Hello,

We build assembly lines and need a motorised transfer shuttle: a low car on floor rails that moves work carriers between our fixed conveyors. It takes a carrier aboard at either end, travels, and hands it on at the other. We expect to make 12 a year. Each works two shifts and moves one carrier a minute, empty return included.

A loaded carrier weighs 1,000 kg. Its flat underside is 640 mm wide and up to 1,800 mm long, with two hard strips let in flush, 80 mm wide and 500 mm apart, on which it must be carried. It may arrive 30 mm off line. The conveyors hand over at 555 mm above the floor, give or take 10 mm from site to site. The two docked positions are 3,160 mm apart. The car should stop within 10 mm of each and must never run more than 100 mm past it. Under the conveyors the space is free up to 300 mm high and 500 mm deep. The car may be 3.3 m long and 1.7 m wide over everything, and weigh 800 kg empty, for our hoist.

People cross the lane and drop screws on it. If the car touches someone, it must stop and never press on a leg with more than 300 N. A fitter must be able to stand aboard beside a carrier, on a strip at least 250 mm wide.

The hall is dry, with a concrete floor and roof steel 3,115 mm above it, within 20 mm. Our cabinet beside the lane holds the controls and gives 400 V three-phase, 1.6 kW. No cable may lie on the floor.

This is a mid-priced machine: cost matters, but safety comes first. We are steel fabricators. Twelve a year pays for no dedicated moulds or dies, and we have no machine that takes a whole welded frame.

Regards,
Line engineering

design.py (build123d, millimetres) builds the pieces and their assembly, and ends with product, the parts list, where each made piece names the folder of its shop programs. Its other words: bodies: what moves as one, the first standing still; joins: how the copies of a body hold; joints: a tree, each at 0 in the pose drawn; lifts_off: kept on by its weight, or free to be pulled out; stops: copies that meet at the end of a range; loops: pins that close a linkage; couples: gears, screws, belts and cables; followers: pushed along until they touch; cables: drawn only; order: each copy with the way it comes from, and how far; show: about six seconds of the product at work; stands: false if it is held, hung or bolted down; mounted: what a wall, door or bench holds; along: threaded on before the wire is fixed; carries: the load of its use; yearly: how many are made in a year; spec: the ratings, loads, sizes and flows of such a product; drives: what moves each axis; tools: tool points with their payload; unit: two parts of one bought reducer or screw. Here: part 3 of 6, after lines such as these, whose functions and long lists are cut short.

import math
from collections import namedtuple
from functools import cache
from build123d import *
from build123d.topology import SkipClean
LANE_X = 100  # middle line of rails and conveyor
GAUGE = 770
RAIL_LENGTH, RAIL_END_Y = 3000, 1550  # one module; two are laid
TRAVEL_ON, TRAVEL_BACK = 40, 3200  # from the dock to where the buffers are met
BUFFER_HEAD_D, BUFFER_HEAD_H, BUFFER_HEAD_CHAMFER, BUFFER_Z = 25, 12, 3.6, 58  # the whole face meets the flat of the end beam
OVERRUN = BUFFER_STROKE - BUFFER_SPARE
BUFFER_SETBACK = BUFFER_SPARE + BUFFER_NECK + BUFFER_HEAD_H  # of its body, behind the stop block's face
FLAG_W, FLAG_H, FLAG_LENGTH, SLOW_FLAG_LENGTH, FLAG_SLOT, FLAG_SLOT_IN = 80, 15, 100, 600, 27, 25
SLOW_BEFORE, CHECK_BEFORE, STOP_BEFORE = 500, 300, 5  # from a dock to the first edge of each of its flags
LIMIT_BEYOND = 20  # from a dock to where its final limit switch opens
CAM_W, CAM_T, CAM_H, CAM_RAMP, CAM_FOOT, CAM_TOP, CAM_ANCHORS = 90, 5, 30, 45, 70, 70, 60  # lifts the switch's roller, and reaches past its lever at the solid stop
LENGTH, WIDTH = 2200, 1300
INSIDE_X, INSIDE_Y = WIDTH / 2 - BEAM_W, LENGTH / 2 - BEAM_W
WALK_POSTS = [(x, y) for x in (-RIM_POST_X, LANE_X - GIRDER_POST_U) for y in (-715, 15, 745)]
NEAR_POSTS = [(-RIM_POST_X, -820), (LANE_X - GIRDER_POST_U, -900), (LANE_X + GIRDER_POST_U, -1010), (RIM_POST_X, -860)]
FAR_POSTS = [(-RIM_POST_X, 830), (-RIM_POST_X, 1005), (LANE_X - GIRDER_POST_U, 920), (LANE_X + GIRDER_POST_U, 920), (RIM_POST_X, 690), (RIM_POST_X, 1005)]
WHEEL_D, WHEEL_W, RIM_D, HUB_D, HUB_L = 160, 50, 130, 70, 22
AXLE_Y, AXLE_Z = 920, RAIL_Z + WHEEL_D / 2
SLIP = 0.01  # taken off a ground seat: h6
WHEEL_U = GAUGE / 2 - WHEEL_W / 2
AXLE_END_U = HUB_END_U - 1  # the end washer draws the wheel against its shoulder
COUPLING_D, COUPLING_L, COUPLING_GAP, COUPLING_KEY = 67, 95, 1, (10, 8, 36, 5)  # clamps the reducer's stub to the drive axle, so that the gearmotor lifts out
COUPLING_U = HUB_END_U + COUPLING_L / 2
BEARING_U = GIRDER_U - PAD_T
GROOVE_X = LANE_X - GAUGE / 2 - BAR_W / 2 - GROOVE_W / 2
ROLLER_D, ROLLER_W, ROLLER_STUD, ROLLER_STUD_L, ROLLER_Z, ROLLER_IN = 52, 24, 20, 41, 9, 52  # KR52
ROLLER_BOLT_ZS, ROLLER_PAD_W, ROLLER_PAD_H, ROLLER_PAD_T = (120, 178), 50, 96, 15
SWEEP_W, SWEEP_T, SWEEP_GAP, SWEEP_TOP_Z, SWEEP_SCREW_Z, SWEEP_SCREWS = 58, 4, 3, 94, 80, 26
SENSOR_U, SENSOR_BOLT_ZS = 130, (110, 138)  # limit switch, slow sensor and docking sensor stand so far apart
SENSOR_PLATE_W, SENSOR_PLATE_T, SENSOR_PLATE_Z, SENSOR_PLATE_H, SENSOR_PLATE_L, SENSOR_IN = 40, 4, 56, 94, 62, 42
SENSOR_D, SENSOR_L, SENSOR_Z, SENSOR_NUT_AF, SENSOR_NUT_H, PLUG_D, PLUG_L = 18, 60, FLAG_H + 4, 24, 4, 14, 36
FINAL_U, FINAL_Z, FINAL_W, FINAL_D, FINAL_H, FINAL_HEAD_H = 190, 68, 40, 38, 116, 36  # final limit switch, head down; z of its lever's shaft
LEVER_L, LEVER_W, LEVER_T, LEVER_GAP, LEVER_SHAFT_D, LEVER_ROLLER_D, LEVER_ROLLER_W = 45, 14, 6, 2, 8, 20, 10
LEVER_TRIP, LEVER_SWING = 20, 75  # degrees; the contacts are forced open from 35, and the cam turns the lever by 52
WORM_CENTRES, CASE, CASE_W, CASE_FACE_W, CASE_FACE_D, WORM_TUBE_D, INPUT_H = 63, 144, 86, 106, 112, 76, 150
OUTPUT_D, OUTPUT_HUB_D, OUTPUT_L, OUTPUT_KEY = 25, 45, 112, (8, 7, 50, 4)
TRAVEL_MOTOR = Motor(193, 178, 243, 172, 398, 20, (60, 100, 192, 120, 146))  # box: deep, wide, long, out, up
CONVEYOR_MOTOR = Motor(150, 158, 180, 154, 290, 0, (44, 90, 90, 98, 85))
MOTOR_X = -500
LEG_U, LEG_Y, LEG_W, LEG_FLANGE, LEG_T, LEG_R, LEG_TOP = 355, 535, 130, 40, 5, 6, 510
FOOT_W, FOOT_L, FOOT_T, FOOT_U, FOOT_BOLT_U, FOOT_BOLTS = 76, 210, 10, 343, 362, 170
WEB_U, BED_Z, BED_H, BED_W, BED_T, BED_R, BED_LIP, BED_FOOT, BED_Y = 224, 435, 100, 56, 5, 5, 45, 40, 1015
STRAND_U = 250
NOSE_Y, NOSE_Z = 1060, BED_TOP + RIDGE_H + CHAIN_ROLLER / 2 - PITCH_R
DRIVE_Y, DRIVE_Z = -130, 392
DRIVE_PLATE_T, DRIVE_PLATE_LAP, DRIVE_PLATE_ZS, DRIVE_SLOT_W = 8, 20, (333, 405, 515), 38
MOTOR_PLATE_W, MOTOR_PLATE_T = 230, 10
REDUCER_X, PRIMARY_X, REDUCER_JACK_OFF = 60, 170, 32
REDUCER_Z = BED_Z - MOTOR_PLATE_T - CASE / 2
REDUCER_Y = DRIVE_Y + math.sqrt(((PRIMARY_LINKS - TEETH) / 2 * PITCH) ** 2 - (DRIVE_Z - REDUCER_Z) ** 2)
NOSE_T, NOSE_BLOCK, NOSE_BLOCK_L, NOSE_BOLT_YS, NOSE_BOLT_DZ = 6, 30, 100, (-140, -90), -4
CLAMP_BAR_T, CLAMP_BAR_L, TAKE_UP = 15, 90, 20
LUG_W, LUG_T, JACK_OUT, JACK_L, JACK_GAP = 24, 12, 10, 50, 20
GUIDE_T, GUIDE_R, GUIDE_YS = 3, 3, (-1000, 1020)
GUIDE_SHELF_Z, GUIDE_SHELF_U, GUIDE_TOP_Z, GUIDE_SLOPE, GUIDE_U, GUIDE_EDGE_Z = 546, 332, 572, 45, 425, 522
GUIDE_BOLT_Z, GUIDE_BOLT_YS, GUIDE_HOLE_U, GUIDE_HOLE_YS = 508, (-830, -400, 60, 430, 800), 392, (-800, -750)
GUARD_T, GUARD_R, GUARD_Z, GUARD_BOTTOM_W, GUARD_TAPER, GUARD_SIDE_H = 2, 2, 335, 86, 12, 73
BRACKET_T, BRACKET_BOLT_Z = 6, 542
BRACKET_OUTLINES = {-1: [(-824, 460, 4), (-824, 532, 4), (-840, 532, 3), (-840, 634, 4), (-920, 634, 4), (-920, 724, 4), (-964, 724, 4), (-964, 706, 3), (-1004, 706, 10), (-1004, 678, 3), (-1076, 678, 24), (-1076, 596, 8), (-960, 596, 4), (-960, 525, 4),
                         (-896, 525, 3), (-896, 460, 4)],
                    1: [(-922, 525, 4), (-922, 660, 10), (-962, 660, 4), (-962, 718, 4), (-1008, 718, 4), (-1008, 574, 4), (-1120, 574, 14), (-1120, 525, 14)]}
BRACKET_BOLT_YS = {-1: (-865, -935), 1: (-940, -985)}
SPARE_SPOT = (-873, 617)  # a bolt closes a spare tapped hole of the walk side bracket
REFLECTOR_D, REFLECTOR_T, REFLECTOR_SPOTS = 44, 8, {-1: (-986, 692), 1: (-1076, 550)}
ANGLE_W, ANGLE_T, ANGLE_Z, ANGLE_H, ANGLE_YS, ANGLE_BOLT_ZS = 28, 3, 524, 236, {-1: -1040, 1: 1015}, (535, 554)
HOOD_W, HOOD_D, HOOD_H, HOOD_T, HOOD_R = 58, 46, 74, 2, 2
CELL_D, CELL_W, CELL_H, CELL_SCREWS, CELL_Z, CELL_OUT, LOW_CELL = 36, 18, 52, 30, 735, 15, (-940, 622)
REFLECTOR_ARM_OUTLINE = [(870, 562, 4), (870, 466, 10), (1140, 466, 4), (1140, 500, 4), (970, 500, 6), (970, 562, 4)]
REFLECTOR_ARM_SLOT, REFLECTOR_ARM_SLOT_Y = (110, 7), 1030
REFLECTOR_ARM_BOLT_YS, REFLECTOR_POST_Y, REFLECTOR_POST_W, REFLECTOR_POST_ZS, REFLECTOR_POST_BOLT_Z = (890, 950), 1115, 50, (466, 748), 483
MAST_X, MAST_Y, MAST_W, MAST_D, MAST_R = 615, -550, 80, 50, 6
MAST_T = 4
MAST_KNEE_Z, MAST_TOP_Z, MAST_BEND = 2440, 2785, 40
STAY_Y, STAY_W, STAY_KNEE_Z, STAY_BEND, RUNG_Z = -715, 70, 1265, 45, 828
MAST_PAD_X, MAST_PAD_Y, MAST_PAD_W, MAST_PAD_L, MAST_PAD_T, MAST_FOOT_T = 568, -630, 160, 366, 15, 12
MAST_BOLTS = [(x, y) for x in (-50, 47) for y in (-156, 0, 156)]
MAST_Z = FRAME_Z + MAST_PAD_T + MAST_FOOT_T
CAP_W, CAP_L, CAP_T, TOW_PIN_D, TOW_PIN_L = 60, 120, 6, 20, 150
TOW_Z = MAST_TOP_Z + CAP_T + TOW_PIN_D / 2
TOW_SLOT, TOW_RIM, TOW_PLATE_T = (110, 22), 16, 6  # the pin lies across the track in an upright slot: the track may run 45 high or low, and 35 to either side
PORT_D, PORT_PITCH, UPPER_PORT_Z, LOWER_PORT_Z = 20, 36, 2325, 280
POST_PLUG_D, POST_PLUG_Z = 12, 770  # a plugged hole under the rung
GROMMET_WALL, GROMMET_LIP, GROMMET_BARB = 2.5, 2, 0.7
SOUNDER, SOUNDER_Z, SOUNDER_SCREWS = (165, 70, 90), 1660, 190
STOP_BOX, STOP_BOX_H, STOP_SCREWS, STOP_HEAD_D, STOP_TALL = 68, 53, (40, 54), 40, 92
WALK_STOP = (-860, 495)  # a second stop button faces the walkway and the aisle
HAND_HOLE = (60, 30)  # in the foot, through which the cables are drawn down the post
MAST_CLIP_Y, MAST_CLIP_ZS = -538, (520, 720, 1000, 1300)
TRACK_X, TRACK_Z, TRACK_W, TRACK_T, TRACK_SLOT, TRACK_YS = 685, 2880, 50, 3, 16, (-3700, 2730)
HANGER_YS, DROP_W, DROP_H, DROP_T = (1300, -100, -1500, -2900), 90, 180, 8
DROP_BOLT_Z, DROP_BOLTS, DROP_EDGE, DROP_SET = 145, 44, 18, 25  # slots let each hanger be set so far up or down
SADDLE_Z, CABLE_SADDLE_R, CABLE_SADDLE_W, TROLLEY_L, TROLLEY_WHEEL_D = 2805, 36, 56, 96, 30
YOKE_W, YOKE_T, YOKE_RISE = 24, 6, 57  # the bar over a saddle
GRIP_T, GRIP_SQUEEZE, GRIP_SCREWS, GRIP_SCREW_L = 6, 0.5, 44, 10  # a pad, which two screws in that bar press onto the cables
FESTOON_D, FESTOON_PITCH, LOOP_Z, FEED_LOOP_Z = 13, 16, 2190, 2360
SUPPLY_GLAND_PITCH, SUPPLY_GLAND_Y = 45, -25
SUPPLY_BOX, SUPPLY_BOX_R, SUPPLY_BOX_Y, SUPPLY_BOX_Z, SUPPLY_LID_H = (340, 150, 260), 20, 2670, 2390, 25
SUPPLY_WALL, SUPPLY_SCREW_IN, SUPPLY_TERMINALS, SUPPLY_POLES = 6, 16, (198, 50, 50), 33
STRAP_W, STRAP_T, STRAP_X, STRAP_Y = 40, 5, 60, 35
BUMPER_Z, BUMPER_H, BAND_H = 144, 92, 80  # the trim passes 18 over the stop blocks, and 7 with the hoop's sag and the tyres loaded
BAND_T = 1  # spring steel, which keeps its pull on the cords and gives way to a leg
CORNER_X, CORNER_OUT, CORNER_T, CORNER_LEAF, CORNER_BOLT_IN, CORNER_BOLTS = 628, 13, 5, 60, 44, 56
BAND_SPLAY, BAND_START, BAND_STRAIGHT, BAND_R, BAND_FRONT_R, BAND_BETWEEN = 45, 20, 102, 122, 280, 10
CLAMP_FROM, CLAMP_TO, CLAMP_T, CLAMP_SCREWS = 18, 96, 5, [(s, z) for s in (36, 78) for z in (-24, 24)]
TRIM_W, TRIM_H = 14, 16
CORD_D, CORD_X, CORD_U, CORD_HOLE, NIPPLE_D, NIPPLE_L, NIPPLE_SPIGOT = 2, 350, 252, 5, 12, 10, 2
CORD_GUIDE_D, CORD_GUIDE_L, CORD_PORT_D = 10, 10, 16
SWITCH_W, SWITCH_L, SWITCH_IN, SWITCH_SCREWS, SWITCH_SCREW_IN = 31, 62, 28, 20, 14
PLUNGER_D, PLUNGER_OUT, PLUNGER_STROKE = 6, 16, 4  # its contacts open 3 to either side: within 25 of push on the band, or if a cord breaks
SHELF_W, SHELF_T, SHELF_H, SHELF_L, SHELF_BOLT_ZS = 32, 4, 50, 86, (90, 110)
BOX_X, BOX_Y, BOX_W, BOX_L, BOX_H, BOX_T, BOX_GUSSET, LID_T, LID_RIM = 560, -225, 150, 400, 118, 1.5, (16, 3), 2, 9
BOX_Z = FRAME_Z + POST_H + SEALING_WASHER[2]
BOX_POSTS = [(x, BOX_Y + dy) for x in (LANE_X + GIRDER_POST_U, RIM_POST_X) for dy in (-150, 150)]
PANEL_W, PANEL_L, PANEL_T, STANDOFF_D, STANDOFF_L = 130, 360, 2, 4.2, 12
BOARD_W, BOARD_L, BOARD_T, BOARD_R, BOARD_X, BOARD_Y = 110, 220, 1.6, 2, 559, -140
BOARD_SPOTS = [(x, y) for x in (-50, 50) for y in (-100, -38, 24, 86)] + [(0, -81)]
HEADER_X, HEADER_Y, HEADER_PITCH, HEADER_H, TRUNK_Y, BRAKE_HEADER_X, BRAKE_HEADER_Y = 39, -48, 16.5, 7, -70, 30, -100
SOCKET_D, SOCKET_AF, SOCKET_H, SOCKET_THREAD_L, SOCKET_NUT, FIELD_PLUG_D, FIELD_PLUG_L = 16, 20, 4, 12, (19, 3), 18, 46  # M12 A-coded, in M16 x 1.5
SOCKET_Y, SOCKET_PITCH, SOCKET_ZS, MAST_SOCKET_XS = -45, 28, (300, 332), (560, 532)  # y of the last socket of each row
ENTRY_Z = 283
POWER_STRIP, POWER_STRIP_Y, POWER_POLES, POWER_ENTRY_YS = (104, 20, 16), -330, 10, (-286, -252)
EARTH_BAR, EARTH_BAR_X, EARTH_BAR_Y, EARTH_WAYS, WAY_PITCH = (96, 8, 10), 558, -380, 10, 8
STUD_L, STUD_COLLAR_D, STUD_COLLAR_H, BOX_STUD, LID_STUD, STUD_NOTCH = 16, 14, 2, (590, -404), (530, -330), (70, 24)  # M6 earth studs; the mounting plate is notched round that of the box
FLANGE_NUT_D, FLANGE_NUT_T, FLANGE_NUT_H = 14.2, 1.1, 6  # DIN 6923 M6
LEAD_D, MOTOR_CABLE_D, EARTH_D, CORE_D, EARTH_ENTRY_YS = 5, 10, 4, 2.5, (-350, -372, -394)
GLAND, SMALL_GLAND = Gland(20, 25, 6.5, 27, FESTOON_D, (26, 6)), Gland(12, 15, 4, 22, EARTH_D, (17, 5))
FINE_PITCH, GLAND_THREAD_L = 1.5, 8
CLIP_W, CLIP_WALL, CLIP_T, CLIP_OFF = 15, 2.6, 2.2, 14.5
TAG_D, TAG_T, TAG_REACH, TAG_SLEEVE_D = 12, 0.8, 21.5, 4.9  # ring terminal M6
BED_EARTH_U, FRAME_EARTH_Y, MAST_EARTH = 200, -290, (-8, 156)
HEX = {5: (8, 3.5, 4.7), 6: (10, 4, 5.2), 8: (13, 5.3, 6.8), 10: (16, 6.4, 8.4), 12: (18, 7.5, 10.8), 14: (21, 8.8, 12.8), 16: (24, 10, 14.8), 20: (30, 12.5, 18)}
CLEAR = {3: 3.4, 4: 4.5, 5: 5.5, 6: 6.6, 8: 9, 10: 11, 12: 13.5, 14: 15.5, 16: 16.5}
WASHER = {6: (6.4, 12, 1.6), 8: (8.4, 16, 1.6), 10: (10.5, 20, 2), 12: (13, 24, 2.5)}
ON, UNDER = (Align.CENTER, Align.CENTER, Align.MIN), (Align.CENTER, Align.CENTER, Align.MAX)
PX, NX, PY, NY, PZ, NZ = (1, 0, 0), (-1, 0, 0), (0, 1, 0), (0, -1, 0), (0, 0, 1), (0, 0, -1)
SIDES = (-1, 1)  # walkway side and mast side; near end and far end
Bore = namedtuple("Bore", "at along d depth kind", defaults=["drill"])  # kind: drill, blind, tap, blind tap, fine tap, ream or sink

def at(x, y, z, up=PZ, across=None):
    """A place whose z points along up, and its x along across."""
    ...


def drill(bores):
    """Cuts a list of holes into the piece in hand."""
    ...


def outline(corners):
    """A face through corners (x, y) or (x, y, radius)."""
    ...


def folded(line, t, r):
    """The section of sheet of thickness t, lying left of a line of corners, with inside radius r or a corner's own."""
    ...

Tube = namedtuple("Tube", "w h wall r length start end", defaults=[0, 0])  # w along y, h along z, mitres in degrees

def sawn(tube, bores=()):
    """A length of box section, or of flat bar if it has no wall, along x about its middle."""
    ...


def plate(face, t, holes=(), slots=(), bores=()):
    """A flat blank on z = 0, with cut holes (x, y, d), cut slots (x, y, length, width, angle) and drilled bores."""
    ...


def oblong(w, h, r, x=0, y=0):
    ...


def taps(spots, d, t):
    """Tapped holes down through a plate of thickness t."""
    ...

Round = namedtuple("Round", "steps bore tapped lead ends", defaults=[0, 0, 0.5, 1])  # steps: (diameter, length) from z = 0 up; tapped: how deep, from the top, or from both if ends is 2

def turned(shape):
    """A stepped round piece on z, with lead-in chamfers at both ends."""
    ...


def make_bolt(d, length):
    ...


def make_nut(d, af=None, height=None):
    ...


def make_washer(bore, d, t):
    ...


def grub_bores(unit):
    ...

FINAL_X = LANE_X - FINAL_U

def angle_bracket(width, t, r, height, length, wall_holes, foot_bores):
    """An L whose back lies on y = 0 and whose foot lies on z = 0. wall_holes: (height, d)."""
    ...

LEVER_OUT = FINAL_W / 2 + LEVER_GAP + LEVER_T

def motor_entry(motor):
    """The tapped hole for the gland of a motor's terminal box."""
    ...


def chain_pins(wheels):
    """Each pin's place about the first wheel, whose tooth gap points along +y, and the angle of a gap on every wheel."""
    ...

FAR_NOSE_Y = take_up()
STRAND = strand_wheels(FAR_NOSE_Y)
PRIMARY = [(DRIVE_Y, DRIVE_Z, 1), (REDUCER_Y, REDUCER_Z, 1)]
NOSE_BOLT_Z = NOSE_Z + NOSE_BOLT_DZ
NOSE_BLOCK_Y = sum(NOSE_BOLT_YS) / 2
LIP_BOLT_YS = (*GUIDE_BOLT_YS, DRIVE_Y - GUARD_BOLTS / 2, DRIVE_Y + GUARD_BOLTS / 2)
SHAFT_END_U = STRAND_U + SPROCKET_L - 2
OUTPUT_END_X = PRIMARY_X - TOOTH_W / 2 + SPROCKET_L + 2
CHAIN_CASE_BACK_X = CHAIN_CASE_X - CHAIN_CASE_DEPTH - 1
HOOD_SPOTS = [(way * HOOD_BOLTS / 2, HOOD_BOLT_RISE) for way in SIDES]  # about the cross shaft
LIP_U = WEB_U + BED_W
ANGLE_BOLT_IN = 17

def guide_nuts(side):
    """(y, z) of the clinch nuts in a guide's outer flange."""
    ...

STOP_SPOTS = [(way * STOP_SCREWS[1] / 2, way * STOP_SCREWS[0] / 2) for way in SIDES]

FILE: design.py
def end_bracket_bores(side):
    spots = [(ANGLE_YS[-1] + ANGLE_BOLT_IN, z) for z in ANGLE_BOLT_ZS] if side > 0 else [SPARE_SPOT]
    reflectors = [REFLECTOR_SPOTS[side]] + [LOW_CELL] * (side < 0)
    stop = [(WALK_STOP[0] - x, WALK_STOP[1] + y) for x, y in STOP_SPOTS if side < 0]
    return [bore for places, d in ((reflectors, 5), (spots, 6), (stop, 4)) for bore in taps([(y + NOSE_Y, z - BRACKET_BOLT_Z) for y, z in places], d, BRACKET_T)]


def end_bracket(side):
    holes = [(y, BRACKET_BOLT_Z, CLEAR[6]) for y in BRACKET_BOLT_YS[side]]
    holes += [(LOW_CELL[0], LOW_CELL[1] + way * CELL_SCREWS / 2, CLEAR[5]) for way in SIDES if side > 0]
    blank, holes = ([(y + NOSE_Y, z - BRACKET_BOLT_Z, size) for y, z, size in points] for points in (BRACKET_OUTLINES[side], holes))
    return plate(outline(blank), BRACKET_T, holes, bores=end_bracket_bores(side))


def make_walk_side_bracket():
    return end_bracket(-1)


def make_mast_side_bracket():
    return end_bracket(1)


REFLECTOR_ARM_BORES = taps([(way * REFLECTOR_POST_W / 4, 0) for way in SIDES], 6, BRACKET_T)
REFLECTOR_Z = REFLECTOR_POST_ZS[1] - REFLECTOR_POST_W / 2
REFLECTOR_POST_BORES = taps([(0, z - REFLECTOR_POST_BOLT_Z) for z in (REFLECTOR_Z, LOW_CELL[1])], 5, BRACKET_T)


def make_reflector_arm():
    blank = [(y - REFLECTOR_POST_Y, z - REFLECTOR_POST_BOLT_Z, r) for y, z, r in REFLECTOR_ARM_OUTLINE]
    return plate(outline(blank), BRACKET_T, [(y - REFLECTOR_POST_Y, BRACKET_BOLT_Z - REFLECTOR_POST_BOLT_Z, CLEAR[6]) for y in REFLECTOR_ARM_BOLT_YS],
                 [(REFLECTOR_ARM_SLOT_Y - REFLECTOR_POST_Y, 0, *REFLECTOR_ARM_SLOT, 0)], REFLECTOR_ARM_BORES)


def make_reflector_post():
    low, high = (z - REFLECTOR_POST_BOLT_Z for z in REFLECTOR_POST_ZS)
    half = REFLECTOR_POST_W / 2
    return plate(outline([(-half, low, 3), (half, low, 3), (half, high, 15), (-half, high, 15)]), BRACKET_T, [(way * half / 2, 0, CLEAR[6]) for way in SIDES], bores=REFLECTOR_POST_BORES)

def make_reflector():
    return turned(Round([(REFLECTOR_D, REFLECTOR_T)], CLEAR[5], lead=1.5))


def cell_aim(end):
    y, z = (REFLECTOR_POST_Y, REFLECTOR_Z) if end > 0 else REFLECTOR_SPOTS[-1]
    return [round(math.degrees(math.atan2(off, 2 * GUIDE_U)), 1) for off in (y - ANGLE_YS[end] - end * (HOOD_T + CELL_W / 2), z - CELL_Z)]


def hood_seat(end):
    """Where the hood sits on its post."""
    yaw, pitch = cell_aim(end)
    return Pos(0, 0, CELL_Z - ANGLE_Z) * Rot(0, 0, -yaw) * Rot(0, pitch, 0) * Rot(90 - 90 * end, 0, 0)


FAR_LOW_SEAT = Pos(0, 0, LOW_CELL[1] - ANGLE_Z) * Rot(0, 0, -cell_aim(1)[0])  # a second cell on the far post sees an empty carrier over the nose


def cell_post(end):
    """A folded angle on z."""
    leg = Vector(ANGLE_W, 0).rotate(Axis.Z, -cell_aim(end)[0])
    with BuildPart() as post:
        with BuildSketch():
            add(folded([(leg.X, leg.Y), (0, 0), (0, -end * ANGLE_W)][::end], ANGLE_T, ANGLE_T))
        extrude(amount=ANGLE_H)
        drill([Bore((0, -end * ANGLE_BOLT_IN, z - ANGLE_Z), PX, CLEAR[6], ANGLE_T) for z in ANGLE_BOLT_ZS])
        with Locations(*[seat * at(CELL_OUT, 0, way * CELL_SCREWS / 2, PY) for seat in [hood_seat(end)] + [FAR_LOW_SEAT] * (end > 0) for way in SIDES]):
            Cylinder(CLEAR[4] / 2, 2 * ANGLE_T + 1, mode=Mode.SUBTRACT)
    return post.part


def make_near_cell_post():
    return cell_post(-1)


def make_far_cell_post():
    return cell_post(1)


def make_cell_hood():
    """Open toward -x; the cheek that is screwed to the post lies on y = 0."""
    with BuildPart() as hood:
        with BuildSketch():
            add(folded([(0, 0), (HOOD_D, 0), (HOOD_D, HOOD_W), (0, HOOD_W)], HOOD_T, HOOD_R))
        extrude(amount=HOOD_H / 2, both=True)
        drill([Bore((CELL_OUT, 0, way * CELL_SCREWS / 2), PY, CLEAR[4], HOOD_T) for way in SIDES])
    return hood.part


CELL_TAPS = [Bore((CELL_OUT, 0, way * CELL_SCREWS / 2), PY, 4, 10) for way in SIDES] + [Bore((CELL_D, CELL_W / 2, way * CELL_SCREWS / 2), NX, 4, 10) for way in SIDES]


def make_photocell():
    """Its lenses look toward -x; it is fixed by its side or by its back."""
    with BuildPart() as cell:
        Box(CELL_D, CELL_W, CELL_H, align=(Align.MIN, Align.MIN, Align.CENTER))
        chamfer(cell.edges().filter_by(Axis.Y), 2)
        drill(CELL_TAPS + [Bore((0, CELL_W / 2, way * 9), PX, 13, 1) for way in SIDES])
    return cell.part


# ---------------------------------------------------------------- Mast

LONG_POST = Tube(MAST_W, MAST_D, MAST_T, MAST_R, MAST_KNEE_Z - MAST_Z, 0, -MAST_BEND / 2)
MAST_ARM = Tube(MAST_W, MAST_D, MAST_T, MAST_R, (MAST_TOP_Z - MAST_KNEE_Z) / math.cos(math.radians(MAST_BEND)), MAST_BEND / 2, MAST_BEND)
SHORT_POST = Tube(STAY_W, MAST_D, MAST_T, MAST_R, STAY_KNEE_Z - MAST_Z, 0, -STAY_BEND / 2)
MAST_BRACE = Tube(STAY_W, MAST_D, MAST_T, MAST_R, (MAST_Y - MAST_W / 2 - STAY_Y) / math.sin(math.radians(STAY_BEND)), STAY_BEND / 2, STAY_BEND - 90)
RUNG = Tube(STAY_W, MAST_D, MAST_T, MAST_R, MAST_Y - MAST_W / 2 - STAY_Y - STAY_W / 2)
RUNG_Y = STAY_Y + STAY_W / 2 + RUNG.length / 2
POST_MIDDLE = MAST_Z + LONG_POST.length / 2
PORT_ZS = [z + k * PORT_PITCH for z in (LOWER_PORT_Z, UPPER_PORT_Z) for k in range(3)]
LONG_POST_BORES = ([Bore((z - POST_MIDDLE, MAST_W / 2, 0), NY, PORT_D, MAST_T, "fine tap" if z >= UPPER_PORT_Z else "drill") for z in PORT_ZS]
                   + [Bore((POST_PLUG_Z - POST_MIDDLE, -MAST_W / 2, 0), PY, POST_PLUG_D, MAST_T)]
                   + [Bore((SOUNDER_Z + way * SOUNDER_SCREWS / 2 - POST_MIDDLE, 0, -MAST_D / 2), PZ, 4, MAST_T, "tap") for way in SIDES]
                   + [Bore((z - POST_MIDDLE, MAST_CLIP_Y - MAST_Y, -MAST_D / 2), PZ, 6, MAST_T, "tap") for z in MAST_CLIP_ZS])
RUNG_BORES = [Bore((x, y, MAST_D / 2), NZ, 4, MAST_T, "tap") for x, y in STOP_SPOTS]
SHORT_POST_BORES = [Bore((100 - SHORT_POST.length / 2, 0, -MAST_D / 2), PZ, 6, MAST_T)]
TOW_PIN = Round([(TOW_PIN_D, TOW_PIN_L)], lead=2)


def make_long_post():
    return sawn(LONG_POST, LONG_POST_BORES)


def make_mast_arm():
    return sawn(MAST_ARM)


def make_short_post():
    return sawn(SHORT_POST, SHORT_POST_BORES)


def make_mast_brace():
    return sawn(MAST_BRACE)


def make_rung():
    return sawn(RUNG, RUNG_BORES)


MAST_FOOT_BORES = taps([MAST_EARTH], 6, MAST_FOOT_T)


def make_mast_foot():
    return plate(oblong(MAST_PAD_W, MAST_PAD_L, 8), MAST_FOOT_T, [(x, y, CLEAR[12]) for x, y in MAST_BOLTS], [(MAST_X - MAST_PAD_X, MAST_Y - MAST_PAD_Y, *HAND_HOLE, 90)], MAST_FOOT_BORES)


def make_mast_cap():
    return plate(oblong(CAP_W, CAP_L, 6), CAP_T)


def make_tow_pin():
    return turned(TOW_PIN)


def make_grommet(hole, wall, blind=False):
    with BuildPart() as grommet:
        Cylinder(hole / 2 + GROMMET_WALL, GROMMET_LIP, align=ON)
        Cylinder(hole / 2, wall, align=UNDER)
        with Locations((0, 0, -wall)):
            Cone(hole / 2 - 1, hole / 2 + GROMMET_BARB, GROMMET_LIP, align=UNDER)
        Cylinder(hole / 2 - GROMMET_WALL, 4 * wall, align=UNDER if blind else Align.CENTER, mode=Mode.SUBTRACT)
    return grommet.part


def make_sounder():
    """Warning sounder with a slotted front, its back on z = 0."""
    with BuildPart() as sounder:
        with BuildSketch():
            RectangleRounded(SOUNDER_SCREWS + 16, 30, 6)
            with GridLocations(SOUNDER_SCREWS, 0, 2, 1):
                Circle(CLEAR[4] / 2, mode=Mode.SUBTRACT)
        extrude(amount=3)
        with BuildSketch():
            RectangleRounded(*SOUNDER[:2], 8)
        extrude(amount=SOUNDER[2])
        with Locations((0, 0, SOUNDER[2])), GridLocations(12, 0, 7, 1):
            Box(5, 44, 6, mode=Mode.SUBTRACT)
    return sounder.part


def make_stop_station():
    """Emergency stop button in its box, its back on z = 0, with wells for two screws"""
    with BuildPart() as station:
        with BuildSketch():
            RectangleRounded(STOP_BOX, STOP_BOX, 5)
        extrude(amount=STOP_BOX_H)
        Cylinder(15, STOP_TALL - 10, align=ON)
        with Locations((0, 0, STOP_TALL)):
            Cylinder(STOP_HEAD_D / 2, 14, align=UNDER)
        fillet(station.edges().sort_by(Axis.Z)[-1], 6)
        drill([Bore((x, y, z), PZ, d, STOP_BOX_H) for x, y in STOP_SPOTS for z, d in ((0, CLEAR[4]), (3, 9))])
    return station.part


# ---------------------------------------------------------------- Festoon

def make_track():
    """C-rail along y, its underside on z = 0."""
    half, lip = TRACK_W / 2, TRACK_SLOT / 2
    with BuildPart() as track:
        with BuildSketch(Plane.XZ):
            add(folded([(lip, 0), (half, 0), (half, TRACK_W), (-half, TRACK_W), (-half, 0), (-lip, 0)], TRACK_T, 1))
        extrude(amount=(TRACK_YS[1] - TRACK_YS[0]) / 2, both=True)
    return track.part


DROP_SPOTS = [(way * DROP_BOLTS / 2, DROP_BOLT_Z) for way in SIDES]


def make_track_hanger():
    """A tee that hangs from the roof, with slots by which the track is levelled to the rails; the origin lies on the track's underside."""
    with BuildPart() as hanger:
        with BuildSketch(Plane.XZ):
            with Locations((DROP_T, TRACK_W + DROP_H)):
                Rectangle(DROP_T, TRACK_W + DROP_H - DROP_BOLT_Z + DROP_SET + DROP_EDGE, align=(Align.CENTER, Align.MAX))
                Rectangle(DROP_W, DROP_T)
        extrude(amount=DROP_W / 2, both=True)
        with BuildSketch(Plane.YZ):
            with Locations(*DROP_SPOTS):
                SlotCenterToCenter(2 * DROP_SET, CLEAR[10], rotation=90)
        extrude(amount=2 * DROP_T, mode=Mode.SUBTRACT)
    return hanger.part


def make_track_clamp():
    """Grips the track, and is bolted to a hanger by its web."""
    with BuildPart() as clamp:
        with BuildSketch(Plane.XZ):
            with Locations((0, TRACK_W / 2)):
                Rectangle(TRACK_W + DROP_T, TRACK_W + DROP_T)
                Rectangle(TRACK_W, TRACK_W, mode=Mode.SUBTRACT)
            Rectangle(TRACK_W - 16, 10, mode=Mode.SUBTRACT)
            with Locations((0, TRACK_W)):
                Rectangle(DROP_T, DROP_BOLT_Z + DROP_EDGE - TRACK_W, align=(Align.CENTER, Align.MIN))
        extrude(amount=DROP_W / 2, both=True)
        drill([Bore((-DROP_T / 2, y, z), PX, CLEAR[10], DROP_T) for y, z in DROP_SPOTS])
    return clamp.part


GRIP_R = CABLE_SADDLE_R + FESTOON_D - GRIP_SQUEEZE
GRIP_TAPS = [Bore((way * GRIP_SCREWS / 2, 0, YOKE_RISE + YOKE_T), NZ, 6, YOKE_T) for way in SIDES]


def make_trolley(tow=0, fixed=False):
    """Carries the cables on a saddle, whose axis is the origin. tow: how far the tow trolley's slot lies toward -y. The end clamp is fixed."""
    rail, half = TRACK_Z - SADDLE_Z, CABLE_SADDLE_W / 2
    with BuildPart() as trolley:
        with BuildSketch(Plane.YZ):
            Circle(CABLE_SADDLE_R)
            Circle(CABLE_SADDLE_R - 3, mode=Mode.SUBTRACT)
            split(bisect_by=Plane.XZ, keep=Keep.BOTTOM)
        extrude(amount=half, both=True)
        with GridLocations(2 * half + 3, 0, 2, 1):
            Box(3, YOKE_W, YOKE_RISE + YOKE_T, align=ON)
        with Locations((0, 0, YOKE_RISE)):
            Box(2 * half, YOKE_W, YOKE_T, align=ON)
        drill(GRIP_TAPS)
        with Locations((0, -tow / 2, rail - 15)):
            Box(4, TROLLEY_L + tow, 45, align=ON)
        if fixed:
            with Locations((0, 0, rail + TRACK_T + 3), (0, 0, rail - 3)):
                Box(TRACK_W - 18, TROLLEY_L, 6)
        else:
            with Locations(*[at(0, y, rail + TRACK_T + TROLLEY_WHEEL_D / 2, PX) for y in (TROLLEY_L / 4 + 4, -TROLLEY_L / 4 - 4 - tow)]):
                Cylinder(TROLLEY_WHEEL_D / 2, TRACK_W - 2 * TRACK_T - 2.4)
        if tow:
            with BuildSketch(Plane.YZ):
                with Locations((-tow, TOW_Z - SADDLE_Z)):
                    RectangleRounded(*(size + 2 * TOW_RIM for size in TOW_SLOT), 6, rotation=90)
                    SlotOverall(*TOW_SLOT, rotation=90, mode=Mode.SUBTRACT)
            extrude(amount=TOW_PLATE_T / 2, both=True)
    return trolley.part


def make_cable_grip():
    """About its saddle's axis"""
    with BuildPart() as grip:
        with BuildSketch(Plane.YZ):
            Rectangle(YOKE_W, GRIP_R + GRIP_T, align=(Align.CENTER, Align.MIN))
            Circle(GRIP_R, mode=Mode.SUBTRACT)
        extrude(amount=CABLE_SADDLE_W / 2, both=True)
    return grip.part


SUPPLY_SPOTS = [(i * (SUPPLY_BOX[0] / 2 - SUPPLY_SCREW_IN), j * (SUPPLY_BOX[2] / 2 - SUPPLY_SCREW_IN)) for i in SIDES for j in SIDES]
SUPPLY_SEAM_Y = SUPPLY_LID_H - SUPPLY_BOX[1] / 2
SUPPLY_LID_TAPS = [Bore((x, SUPPLY_SEAM_Y, z), PY, 6, 16) for x, z in SUPPLY_SPOTS]
SUPPLY_GLAND_TAPS = [Bore((k * SUPPLY_GLAND_PITCH, SUPPLY_GLAND_Y, up * SUPPLY_BOX[2] / 2), (0, 0, -up), GLAND.d, SUPPLY_WALL) for up in (1, -1) for k in (-1, 0, 1)]


def supply_shell(way, depth):
    """The half of the fixed terminal box whose closed side lies toward way along y, with a boss in each corner."""
    back = Plane.XZ.offset(-way * SUPPLY_BOX[1] / 2)
    with BuildPart() as shell:
        with BuildSketch(back):
            RectangleRounded(*SUPPLY_BOX[::2], SUPPLY_BOX_R)
        extrude(amount=way * depth)
        fillet(shell.edges().group_by(Axis.Y)[-(way > 0)], SUPPLY_WALL / 2)
        chamfer(shell.edges().group_by(Axis.Y)[-(way < 0)], 1.5)
        with BuildSketch(back.offset(way * SUPPLY_WALL)):
            Rectangle(*(size - 2 * SUPPLY_WALL for size in SUPPLY_BOX[::2]))
            with Locations(*SUPPLY_SPOTS):
                Circle(SUPPLY_SCREW_IN - 1, mode=Mode.SUBTRACT)
        extrude(amount=way * depth, mode=Mode.SUBTRACT)
    return shell.part


def make_supply_box():
    """The fixed terminal box, tapped for three glands on top, for the festoon, and three below, for the cabinet's cables."""
    with BuildPart() as box:
        add(supply_shell(1, SUPPLY_BOX[1] - SUPPLY_LID_H))
        drill(SUPPLY_GLAND_TAPS + SUPPLY_LID_TAPS)
    return box.part


def make_supply_strap():
    """Hangs the supply box, whose middle is the origin, from the track."""
    foot, head = SUPPLY_BOX[2] / 2, TRACK_Z + TRACK_W + STRAP_T - SUPPLY_BOX_Z
    with BuildPart() as strap:
        with BuildSketch(Plane.XZ.offset(-STRAP_Y)):
            add(folded([(-STRAP_X, foot), (STRAP_X, foot), (STRAP_X, head), (-TRACK_W / 2, head)], STRAP_T, STRAP_T))
        extrude(amount=STRAP_W / 2, both=True)
    return strap.part


def make_supply_lid():
    """About the middle of its box; the screws' heads lie in wells."""
    with BuildPart() as lid:
        add(supply_shell(-1, SUPPLY_LID_H))
        drill([Bore((x, -SUPPLY_BOX[1] / 2, z), PY, d, depth) for x, z in SUPPLY_SPOTS for d, depth in ((CLEAR[6], SUPPLY_LID_H), (12, SUPPLY_WALL))])
    return lid.part


def make_supply_terminals():
    """A row of terminals on their rail, one for each core of the festoon; the rail's back lies on y = 0"""
    length, depth, height = SUPPLY_TERMINALS
    with BuildPart() as row:
        with BuildSketch(Plane.XZ):
            Rectangle(length + 20, 35)  # top-hat rail EN 60715, 35 x 7.5
        extrude(amount=7.5)
        with BuildSketch(Plane.XZ.offset(5)):
            with GridLocations(length / SUPPLY_POLES, 0, SUPPLY_POLES, 1):
                Rectangle(length / SUPPLY_POLES - 0.5, height)
        extrude(amount=depth)
    return row.part


# ---------------------------------------------------------------- Bumpers

SPLAY = Vector(math.sin(math.radians(BAND_SPLAY)), -math.cos(math.radians(BAND_SPLAY)))  # the way in which the band leaves the right-hand corner
SPLAY_OUT = Vector(-SPLAY.Y, SPLAY.X)


def hoop(start, thickness):
    """Section of the hoop that bows toward -y between corners on y = 0, from start along each corner's splay."""
    out = SPLAY
    back = Vector(-out.X, out.Y)
    first, second = BAND_R * math.tan(math.radians(BAND_SPLAY)), BAND_FRONT_R * math.tan(math.radians(45 - BAND_SPLAY / 2))
    corner = Vector(CORNER_X, 0)
    elbow = corner + out * (BAND_STRAIGHT + first)
    front = elbow + back * (first + BAND_BETWEEN + second)
    left = [Vector(-w.Y, w.X) for w in (out, back, Vector(-1, 0))]
    shifts = [left[0], *[(a + b) / (1 + a.dot(b)) for a, b in zip(left, left[1:])]]
    half = [(*tuple(p - shift * (thickness / 2))[:2], r - thickness / 2) for p, shift, r in zip((corner + out * start, elbow, front), shifts, (0, BAND_R, BAND_FRONT_R))]
    return folded(half + [(-x, y, r) for x, y, r in half[::-1]], thickness, 0)


BAND_FRONT = -hoop(BAND_START, BAND_T).bounding_box().min.Y
BAND_FRONT_HALF = hoop(BAND_START, BAND_T).edges().filter_by(Axis.X)[0].length / 2
BAND_SPOTS = [Vector(CORNER_X, 0, z) + SPLAY * s + SPLAY_OUT * (BAND_T / 2) for s, z in CLAMP_SCREWS]
BAND_BORES = ([Bore((side * p.X, p.Y, p.Z), (-side * SPLAY_OUT.X, -SPLAY_OUT.Y, 0), CLEAR[6], BAND_T) for side in SIDES for p in BAND_SPOTS]
              + [Bore((side * CORD_X, -BAND_FRONT, 0), PY, CORD_HOLE, BAND_T) for side in SIDES])


def make_bumper_band():
    """Drawn as its two cords hold it in."""
    with BuildPart() as band:
        extrude(hoop(BAND_START, BAND_T), amount=BAND_H / 2, both=True)
        drill(BAND_BORES)
    return band.part


def make_edge_trim():
    """Rubber U that grips the band's upper edge; z = 0 is the band's middle."""
    with BuildPart() as trim:
        extrude(Pos(0, 0, BUMPER_H / 2 - TRIM_H) * hoop(CLAMP_TO + 2, TRIM_W), amount=TRIM_H)
        extrude(hoop(CLAMP_TO, BAND_T - 0.3), amount=BAND_H / 2, mode=Mode.SUBTRACT)
    return trim.part


CLAMP_BLANK = (CLAMP_TO - CLAMP_FROM, BUMPER_H - 4, 4, (CLAMP_FROM + CLAMP_TO) / 2)


def make_clamp_plate():
    return plate(oblong(*CLAMP_BLANK), CLAMP_T, [(s, z, CLEAR[6]) for s, z in CLAMP_SCREWS])


def make_corner_bracket():
    """Its leaf lies on the end beam, at +y, and runs toward -x; the band is clamped onto its splayed leg."""
    inner = SPLAY_OUT * (-BAND_T / 2)
    tip, knee = inner + SPLAY * CLAMP_TO, inner + SPLAY * ((CORNER_OUT - inner.Y) / SPLAY.Y)
    with BuildPart() as bracket:
        with BuildSketch():
            add(folded([(tip.X, tip.Y), (knee.X, knee.Y), (-CORNER_LEAF, CORNER_OUT)], CORNER_T, CORNER_T))
        extrude(amount=CLAMP_BLANK[1] / 2, both=True)
        drill([Bore(tuple(inner + SPLAY * s + (0, 0, z)), tuple(-SPLAY_OUT), CLEAR[6], CORNER_T) for s, z in CLAMP_SCREWS])
        drill([Bore((-CORNER_BOLT_IN, CORNER_OUT, way * CORNER_BOLTS / 2), NY, CLEAR[6], CORNER_T) for way in SIDES])
    return bracket.part


def make_cord_guide():
    """A hollow screw with a belled mouth, through which a cord enters the end beam."""
    with BuildPart() as guide:
        add(make_bolt(CORD_GUIDE_D, CORD_GUIDE_L))
        Cylinder(CORD_HOLE / 2, 4 * CORD_GUIDE_L, mode=Mode.SUBTRACT)
        with Locations((0, 0, HEX[CORD_GUIDE_D][1])):
            Cone(CORD_HOLE / 2, CORD_HOLE, CORD_HOLE / 2, align=UNDER, mode=Mode.SUBTRACT)
    return guide.part


def make_cord_nipple():
    """Grips the cord's end outside the band, where the cord is set until its switch closes. Its belled spigot lines the band's hole."""
    with BuildPart() as nipple:
        add(turned(Round([(NIPPLE_D, NIPPLE_L)], lead=1.5)))
        Cylinder(CORD_HOLE / 2 - 0.1, NIPPLE_SPIGOT, align=UNDER)
        Cylinder(CORD_D / 2 + 0.1, 2 * NIPPLE_L, mode=Mode.SUBTRACT)
        with Locations((0, 0, -NIPPLE_SPIGOT)):
            Cone(CORD_D, CORD_D / 2, CORD_D / 2, align=ON, mode=Mode.SUBTRACT)
    return nipple.part


SHELF_Z = BUMPER_Z - SWITCH_W / 2
SWITCH_PLUG_IN = SWITCH_L - PLUG_D
SHELF_BORES = [Bore((way * SWITCH_SCREWS / 2, SWITCH_IN + SWITCH_SCREW_IN, 0), PZ, 4, SHELF_T, "tap") for way in SIDES]


def make_switch_shelf():
    """Hangs upside down inside the end beam"""
    return angle_bracket(SHELF_W, SHELF_T, SHELF_T, SHELF_H, SHELF_L, [(SHELF_Z - z, CLEAR[6]) for z in SHELF_BOLT_ZS], SHELF_BORES)


def make_cord_switch():
    """The body, with its keyed M12 plug on top; the plunger leaves it at the origin, toward +y"""
    with BuildPart() as body:
        Box(SWITCH_W, SWITCH_L, SWITCH_W, align=(Align.CENTER, Align.MAX, Align.CENTER))
        with Locations((0, -SWITCH_PLUG_IN, SWITCH_W / 2)):
            Cylinder(PLUG_D / 2, PLUG_L, align=ON)
        drill([Bore((0, 0, 0), NY, PLUNGER_D + 0.06, SWITCH_L / 2), *[Bore((way * SWITCH_SCREWS / 2, -SWITCH_SCREW_IN, SWITCH_W / 2), NZ, CLEAR[4], SWITCH_W) for way in SIDES]])
    return body.part


def make_cord_plunger():
    """With the eye for the cord, which holds it in the middle of its stroke against the switch's spring"""
    with BuildPart() as plunger:
        with Locations(at(0, PLUNGER_OUT, 0, NY)):
            Cylinder(PLUNGER_D / 2, PLUNGER_OUT + SWITCH_L / 3, align=ON)
        with Locations((0, PLUNGER_OUT, 0)):
            Cylinder(PLUNGER_D, PLUNGER_D)
            Cylinder(PLUNGER_D / 2, PLUNGER_D, mode=Mode.SUBTRACT)
    return plunger.part


# ---------------------------------------------------------------- Terminal box

BOX_WALL_X, BOX_WALL_Y = BOX_X - BOX_W / 2, BOX_Y - BOX_L / 2
SOCKET_ROWS = (["DOCK_NEAR", "SLOW_NEAR", "LIMIT_NEAR", "WALK_STOP", "LIMIT_FAR", "SLOW_FAR", "DOCK_FAR"],
               ["CELL_NEAR", "CELL_NEAR_LOW", "FINAL_NEAR", "BUMPER_1", "BUMPER_2", "BUMPER_3", "BUMPER_4", "FINAL_FAR", "CELL_FAR", "CELL_FAR_LOW"])
MAST_SOCKETS, WALL_SOCKETS = ["MAST_STOP", "SOUNDER"], sum(len(row) for row in SOCKET_ROWS)
STOP_CHAIN = ["MAST_STOP", "WALK_STOP", "FINAL_NEAR", "BUMPER_1", "BUMPER_2", "BUMPER_3", "BUMPER_4", "FINAL_FAR"]
HEADER_ROWS = {-1: ["CELL_NEAR", "CELL_NEAR_LOW", "DOCK_NEAR", "SLOW_NEAR", "LIMIT_NEAR", "LIMIT_FAR", "CELL_FAR", "CELL_FAR_LOW", "SLOW_FAR", "DOCK_FAR"], 1: ["SOUNDER", *STOP_CHAIN]}
HEADERS = {use: (side * HEADER_X, HEADER_Y + (k + (side > 0) / 10) * HEADER_PITCH) for side, uses in HEADER_ROWS.items() for k, use in enumerate(uses)}  # on the board
SOCKETS = {**{use: at(BOX_WALL_X, SOCKET_Y + k * SOCKET_PITCH, z, NX, PZ) for z, row in zip(SOCKET_ZS, SOCKET_ROWS) for k, use in enumerate(row, 1 - len(row))},
           **{use: at(x, BOX_WALL_Y, PORT_ZS[2], NY, PZ) for use, x in zip(MAST_SOCKETS, MAST_SOCKET_XS)}}
BOX_GLANDS = [*[at(MAST_X, BOX_WALL_Y, z, NY, PZ) for z in PORT_ZS[:3]], *[at(BOX_WALL_X, y, ENTRY_Z, NX, PZ) for y in POWER_ENTRY_YS]]
EARTH_GLANDS = [at(BOX_WALL_X, y, ENTRY_Z, NX, PZ) for y in EARTH_ENTRY_YS]
LID_SPOTS = [(i * (BOX_W / 2 - 10), j * (BOX_L / 2 - 10)) for i in SIDES for j in SIDES]
STRIP_SPOTS, BAR_SPOTS = ([(way * (size[0] / 2 - 4), 0) for way in SIDES] for size in (POWER_STRIP, EARTH_BAR))
STANDOFFS = [(cx + x, cy + y) for cx, cy, spots in ((BOARD_X, BOARD_Y, BOARD_SPOTS), (BOX_X, POWER_STRIP_Y, STRIP_SPOTS), (EARTH_BAR_X, EARTH_BAR_Y, BAR_SPOTS)) for x, y in spots]
BOX_TAPS = [Bore((x, y, BOX_H), NZ, 4, BOX_GUSSET[1]) for x, y in LID_SPOTS]
PANEL_BORES = [Bore((x - BOX_X, y - BOX_Y, PANEL_T), NZ, STANDOFF_D, PANEL_T) for x, y in STANDOFFS]


def make_terminal_box():
    """A plain steel box of the catalogue, with tapped gussets for its lid; the holes for sockets, glands and screws are punched to order."""
    inside = (BOX_W - 2 * BOX_T, BOX_L - 2 * BOX_T)
    with BuildPart() as box:
        with BuildSketch():
            RectangleRounded(BOX_W, BOX_L, BOX_T)
        extrude(amount=BOX_H)
        with Locations((0, 0, BOX_T)):
            Box(*inside, BOX_H, align=ON, mode=Mode.SUBTRACT)
        with Locations((0, 0, BOX_H)), GridLocations(*(size - BOX_GUSSET[0] for size in inside), 2, 2):
            Box(BOX_GUSSET[0], *BOX_GUSSET, align=UNDER)
        drill(BOX_TAPS + [Bore((x - BOX_X, y - BOX_Y, 0), PZ, CLEAR[6], BOX_T) for x, y in BOX_POSTS])
        for places, d in ((SOCKETS.values(), SOCKET_D), (BOX_GLANDS, GLAND.d), (EARTH_GLANDS, SMALL_GLAND.d)):
            with Locations(*[Pos(-BOX_X, -BOX_Y, -BOX_Z) * place for place in places]):
                Cylinder(d / 2 + 0.1, BOX_T, align=UNDER, mode=Mode.SUBTRACT)
    return box.part


def make_mounting_plate():
    return plate(oblong(PANEL_W, PANEL_L, 6), PANEL_T, [(x - BOX_X, y - BOX_Y, CLEAR[6]) for x, y in BOX_POSTS],
                 [(BOX_STUD[0] + (STUD_NOTCH[1] - STUD_NOTCH[0]) / 2 - BOX_X, BOX_STUD[1] - BOX_Y, *STUD_NOTCH, 0)], PANEL_BORES)


def make_gland(size):
    """Its sealing ring lies on z = 0, its thread points to -z."""
    with BuildPart() as gland:
        add(make_nut(size.d, size.af, size.hex_h))
        Cylinder(size.af / 2 - 0.5, size.h, align=ON)
        fillet(gland.edges().sort_by(Axis.Z)[-1], size.d / 5)
        Cylinder(size.d / 2, GLAND_THREAD_L, align=UNDER)
        Cylinder(size.cable / 2 + 0.1, 2 * size.h, mode=Mode.SUBTRACT)
    return gland.part


SOCKET_TAP = Bore((0, 0, SOCKET_H), NZ, 12, 9)


def make_socket():
    """An M12 panel socket; its flange lies on z = 0, its thread points to -z."""
    with BuildPart() as socket:
        add(make_nut(SOCKET_TAP.d, SOCKET_AF, SOCKET_H))
        Cylinder(SOCKET_D / 2, SOCKET_THREAD_L, align=UNDER)
        drill([SOCKET_TAP])
    return socket.part


def make_field_plug():
    """The moulded M12 plug of a lead; its shoulder lies on z = 0."""
    with BuildPart() as plug:
        Cylinder(SOCKET_TAP.d / 2, SOCKET_TAP.depth - 1, align=UNDER)
        Cylinder(FIELD_PLUG_D / 2, FIELD_PLUG_L / 4, align=ON)
        Cone(PLUG_D / 2, LEAD_D, FIELD_PLUG_L, align=ON)
    return plug.part


def clip_rise(d):
    return d / 2 + 0.2 + CLIP_WALL


def make_clip(d):
    """A rubber-lined P-clip about its screw's hole; the leads run along x."""
    with BuildPart() as clip:
        with BuildSketch(Plane.YZ):
            with Locations((-CLIP_W / 2, 0)):
                Rectangle(CLIP_OFF + CLIP_W / 2, CLIP_T, align=(Align.MIN, Align.MIN))
            with Locations((CLIP_OFF, clip_rise(d))):
                Circle(clip_rise(d) - 0.1)
                Circle(clip_rise(d) - CLIP_WALL, mode=Mode.SUBTRACT)
        extrude(amount=CLIP_W / 2, both=True)
        drill([Bore((0, 0, 0), PZ, CLEAR[6], CLIP_T)])
    return clip.part


def make_earth_tag():
    """A ring terminal on z = 0; its wire leaves along +x."""
    with BuildPart() as tag:
        with BuildSketch():
            Circle(TAG_D / 2)
            Rectangle(TAG_REACH / 2 + 2, 4, align=(Align.MIN, Align.CENTER))
            Circle(WASHER[6][0] / 2, mode=Mode.SUBTRACT)
        extrude(amount=TAG_T)
        with Locations(at(TAG_REACH, 0, TAG_SLEEVE_D / 2, NX)):
            Cylinder(TAG_SLEEVE_D / 2, TAG_REACH / 2, align=ON)
    return tag.part


def make_earth_stud():
    """The box's maker welds one into the box and one into its lid, and keeps them bare of paint."""
    return turned(Round([(STUD_COLLAR_D, STUD_COLLAR_H), (6, STUD_L - STUD_COLLAR_H)]))


def make_flange_nut():
    with BuildPart() as nut:
        add(make_nut(6, height=FLANGE_NUT_H))
        add(make_washer(6, FLANGE_NUT_D, FLANGE_NUT_T))
    return nut.part


def make_box_lid():
    with BuildPart() as lid:
        add(plate(oblong(BOX_W + 4 * LID_T, BOX_L + 4 * LID_T, 2 * LID_T), LID_T, [(x, y, CLEAR[4]) for x, y in LID_SPOTS]))
        with BuildSketch():
            RectangleRounded(BOX_W + 4 * LID_T, BOX_L + 4 * LID_T, 2 * LID_T)
            RectangleRounded(BOX_W + 2 * LID_T, BOX_L + 2 * LID_T, LID_T, mode=Mode.SUBTRACT)
        extrude(amount=LID_T - LID_RIM)
    return lid.part


def make_power_terminals():
    """Ten poles: four brake cores and six phases, with a fixing ear at each end."""
    length, width, height = POWER_STRIP
    with BuildPart() as strip:
        Box(length, width, 3, align=ON)
        with GridLocations(WAY_PITCH, 0, POWER_POLES, 1):
            Box(WAY_PITCH - 1, width, height, align=ON)
        with Locations((0, 0, height)), GridLocations(WAY_PITCH, 10, POWER_POLES, 2):
            Cylinder(2, 5, mode=Mode.SUBTRACT)
        drill([Bore((x, y, 0), PZ, CLEAR[3], 3) for x, y in STRIP_SPOTS])
    return strip.part


def make_earth_bar():
    """A brass bar with a clamp screw to each way, one conductor in each; its ears bond the mounting plate."""
    length, width, height = EARTH_BAR
    with BuildPart() as bar:
        Box(length, width, 3, align=ON)
        Box(EARTH_WAYS * WAY_PITCH, width, height, align=ON)
        with Locations((0, 0, height)), GridLocations(WAY_PITCH, 0, EARTH_WAYS, 1):
            Cylinder(2.5, 3, align=ON)
        with Locations((0, 0, height / 2)), GridLocations(WAY_PITCH, 0, EARTH_WAYS, 1):
            Cylinder(EARTH_D / 2 + 0.1, width, rotation=(90, 0, 0), mode=Mode.SUBTRACT)
        drill([Bore((x, y, 0), PZ, CLEAR[3], 3) for x, y in BAR_SPOTS])
    return bar.part


def make_junction_board():
    return plate(oblong(BOARD_W, BOARD_L, BOARD_R), BOARD_T, [(x, y, 3.2) for x, y in BOARD_SPOTS])


# ---------------------------------------------------------------- Where the pieces go

def placed(piece, places):
    return [place * piece for place in places]


def lane(side, u):
    return LANE_X + side * u


def upright(x, y, z, way=1):
    """A blank that stands across x: its y points up, its z along way."""
    return at(x, y, z, (way, 0, 0), (0, way, 0))


def facing(side, u, y, z, way=1):
    """On the face at u of one side, pointing outward, or inward if way is -1."""
    return upright(lane(side, u), y, z, side * way)


def handed(x, y, z, side):
    return Pos(x, y, z) * Rot(0, 0, 90 - 90 * side)


def lengthwise(x, y, z, way=1):
    return Pos(x, y, z) * Rot(0, 0, 90 * way)


def mast_tube(y, z, tube, lean=0):
    """A tube that rises from (y, z) and leans toward +y."""
    way = Vector(0, math.sin(math.radians(lean)), math.cos(math.radians(lean)))
    return at(*(Vector(MAST_X, y, z) + way * (tube.length / 2)), NX, way)


def spun(x, y, z, angle, way=1):
    """On an axis along x, with its own x at an angle from +y toward +z."""
    return at(x, y, z, (way, 0, 0), (0, math.cos(math.radians(angle)), math.sin(math.radians(angle))))


def key_on(shaft, pocket):
    key, d, z = pocket
    return shaft * at(d / 2 - key[3], 0, z, PX, PZ)


def grubs(unit, places):
    return [place * at(*(Vector(bore.at) + Vector(bore.along) * ((unit.ring_d - unit.bore + SLIP) / 2 - unit.grub)), tuple(-Vector(bore.along))) for place in places for bore in grub_bores(unit)]

def ramp_lag():
    """How far the foot of a cam's ramp lies behind the lever's shaft when the final limit switch opens."""
    trip, ramp = math.radians(LEVER_TRIP), math.radians(CAM_RAMP)
    return LEVER_L * math.sin(trip) + (FINAL_Z - LEVER_L * math.cos(trip)) / math.tan(ramp) - (LEVER_ROLLER_D / 2 + CAM_T) / math.sin(ramp)


CORNERS = [(end, side) for end in SIDES for side in SIDES]  # near walkway, near mast, far walkway, far mast
RAIL_YS = [RAIL_END_Y - (k + 0.5) * RAIL_LENGTH for k in range(2)]
STOP_YS = {end: meet + end * (LENGTH / 2 + OVERRUN) for end, meet in zip(SIDES, (-TRAVEL_BACK, TRAVEL_ON))}  # the stop blocks' faces
BUFFERS = [at(lane(side, GAUGE / 2), STOP_YS[end] + end * BUFFER_SETBACK, BUFFER_Z, (0, -end, 0)) for end, side in CORNERS]
SENSOR_Y, ROLLER_PAD_Y = INSIDE_Y - SENSOR_IN, INSIDE_Y - ROLLER_PAD_T
DOCKS = {-1: TRAVEL_ON - TRAVEL_BACK, 1: 0}
FLAGS = [handed(lane(side, SENSOR_U), DOCKS[end] + end * (SENSOR_Y + edge + FLAG_LENGTH / 2), 0, side)  # the leading sensors read them: stop, speed check
         for end in SIDES for side, edge in ((1, -STOP_BEFORE), (-1, -CHECK_BEFORE))]
SLOW_FLAGS = [Pos(LANE_X, DOCKS[end] + end * (SENSOR_Y - SLOW_BEFORE + SLOW_FLAG_LENGTH / 2), 0) for end in SIDES]
FINAL_Y = INSIDE_Y - FINAL_D / 2
FINAL_LIMITS = [Pos(FINAL_X, end * FINAL_Y, FINAL_Z) for end in SIDES]
FLOOR_CAMS = [handed(FINAL_X - LEVER_OUT - LEVER_ROLLER_W / 2, DOCKS[end] + end * (FINAL_Y + LIMIT_BEYOND - ramp_lag()), 0, end) for end in SIDES]
FOOT_SPOTS = [(lane(side, FOOT_BOLT_U), end * LEG_Y + way * FOOT_BOLTS / 2) for end, side in CORNERS for way in SIDES]
DECK_POSTS = WALK_POSTS + NEAR_POSTS + FAR_POSTS
AXLES = {end: at(lane(1, AXLE_END_U), end * AXLE_Y, AXLE_Z, NX, PZ) for end in SIDES}
STUB_PLACE, COUPLING_PLACE = (at(lane(-1, u), -AXLE_Y, AXLE_Z, NX, PZ) for u in (COUPLING_U, COUPLING_U - COUPLING_L / 2))
WHEELS = [at(lane(side, WHEEL_U), end * AXLE_Y, AXLE_Z, (side, 0, 0), PZ) for end, side in CORNERS]
AXLE_BEARINGS = [facing(side, BEARING_U, end * AXLE_Y, AXLE_Z, -1) for end, side in CORNERS]
ROLLERS = [Pos(GROOVE_X, end * (INSIDE_Y - ROLLER_IN), ROLLER_Z) for end in SIDES]
SENSOR_SPOTS = [(end, LANE_X + k * SENSOR_U) for k in (-1, 0, 1) for end in SIDES]  # limit switches, slow sensors, docking sensors
SWEEPS = [at(x, end * INSIDE_Y, SWEEP_SCREW_Z, (0, -end, 0), (end, 0, 0)) for end, x in [*[(end, lane(side, GAUGE / 2)) for end, side in CORNERS], *[(end, GROOVE_X) for end in SIDES]]]
REDUCERS = [Pos(MOTOR_X, -AXLE_Y, AXLE_Z), Pos(REDUCER_X, REDUCER_Y, REDUCER_Z) * Rot(90, 0, 0)]
MOTORS = [place * Pos(0, -WORM_CENTRES, INPUT_H) for place in REDUCERS]
CONVEYOR_BOX = MOTORS[1] * Pos(0, 0, CONVEYOR_MOTOR.box[4]) * Rot(-90, 0, 0) * Pos(0, 0, -CONVEYOR_MOTOR.box[4])
MOTOR_ENTRIES = [place * at(*motor_entry(motor).at, NY) for place, motor in ((MOTORS[0], TRAVEL_MOTOR), (CONVEYOR_BOX, CONVEYOR_MOTOR))]
SHAFT_ENDS = [*[place * at(-OUTPUT_L / 2, 0, 0, NX) for place in REDUCERS], *[wheel * Pos(0, 0, WHEEL_W + HUB_L) for wheel in WHEELS[1:]]]  # the first wheel lies against the coupling
OUTPUT_TURN = chain_pins(PRIMARY)[1][1]
OUTPUT = spun(OUTPUT_END_X, REDUCER_Y, REDUCER_Z, OUTPUT_TURN, -1)
SHAFT = spun(lane(-1, SHAFT_END_U), DRIVE_Y, DRIVE_Z, 0)
SPROCKETS = [*[spun(lane(side, STRAND_U), DRIVE_Y, DRIVE_Z, 0, side) for side in SIDES], spun(PRIMARY_X, DRIVE_Y, DRIVE_Z, 0), spun(PRIMARY_X, REDUCER_Y, REDUCER_Z, OUTPUT_TURN)]
SHAFT_BEARINGS = [facing(side, WEB_U - DRIVE_PLATE_T, DRIVE_Y, DRIVE_Z, -1) for side in SIDES]
IDLER_SPOTS = [(side, *STRAND[k][:2], chain_pins(STRAND)[1][k]) for k in (3, 2, 4, 1) for side in SIDES]  # four noses, then four snubs
IDLERS = [spun(lane(side, STRAND_U), y, z, gap) for side, y, z, gap in IDLER_SPOTS]
NOSE_PLATE_US = [STRAND_U + way * (NOSE_BLOCK + NOSE_T) / 2 for way in SIDES]
BAR_END_Y = FAR_NOSE_Y + NOSE_BLOCK_Y - CLAMP_BAR_L / 2
BRACKET_XS = {-1: lane(-1, GUIDE_U + BRACKET_T), 1: lane(1, GUIDE_U)}
POST_XS = {-1: lane(1, GUIDE_U + BRACKET_T), 1: lane(1, GUIDE_U)}
POSTS = {end: Pos(POST_XS[end], ANGLE_YS[end], ANGLE_Z) for end in SIDES}
HOODS = [POSTS[end] * hood_seat(end) for end in SIDES]
CELLS = [*[hood * Pos(0, HOOD_T, 0) for hood in HOODS], Pos(lane(1, GUIDE_U) - CELL_D, LOW_CELL[0] - CELL_W / 2, LOW_CELL[1]), POSTS[1] * FAR_LOW_SEAT]
# Reflectors for the near cell, for a cell of the station (which is left out), for the far cell and for both low cells
REFLECTORS = [*[facing(side, GUIDE_U, *REFLECTOR_SPOTS[side], -1) for side in SIDES], facing(-1, GUIDE_U + BRACKET_T, REFLECTOR_POST_Y, REFLECTOR_Z, -1), facing(-1, GUIDE_U, *LOW_CELL, -1),
              facing(-1, GUIDE_U + BRACKET_T, REFLECTOR_POST_Y, LOW_CELL[1], -1)]
CLINCH_NUTS = [*[facing(side, LIP_U - BED_T, y, GUIDE_BOLT_Z, -1) for side in SIDES for y in LIP_BOLT_YS], *[facing(side, GUIDE_U - GUIDE_T, y, z, -1) for side in SIDES for y, z in guide_nuts(side)]]
CLINCH_NUTS += [upright(CHAIN_CASE_BACK_X + GUARD_T, DRIVE_Y + y, DRIVE_Z + z) for y, z in HOOD_SPOTS]
JACKS = [*[at(lane(side, WEB_U - JACK_OUT), BAR_END_Y, NOSE_BOLT_Z, NY, (-side, 0, 0)) for side in SIDES],  # each at its screw's tip, z toward the head
         *[at(REDUCER_X - end * REDUCER_JACK_OFF, REDUCER_Y + end * CASE / 2, BED_Z - MOTOR_PLATE_T - LUG_W + JACK_OUT, (0, end, 0), PZ) for end in SIDES]]
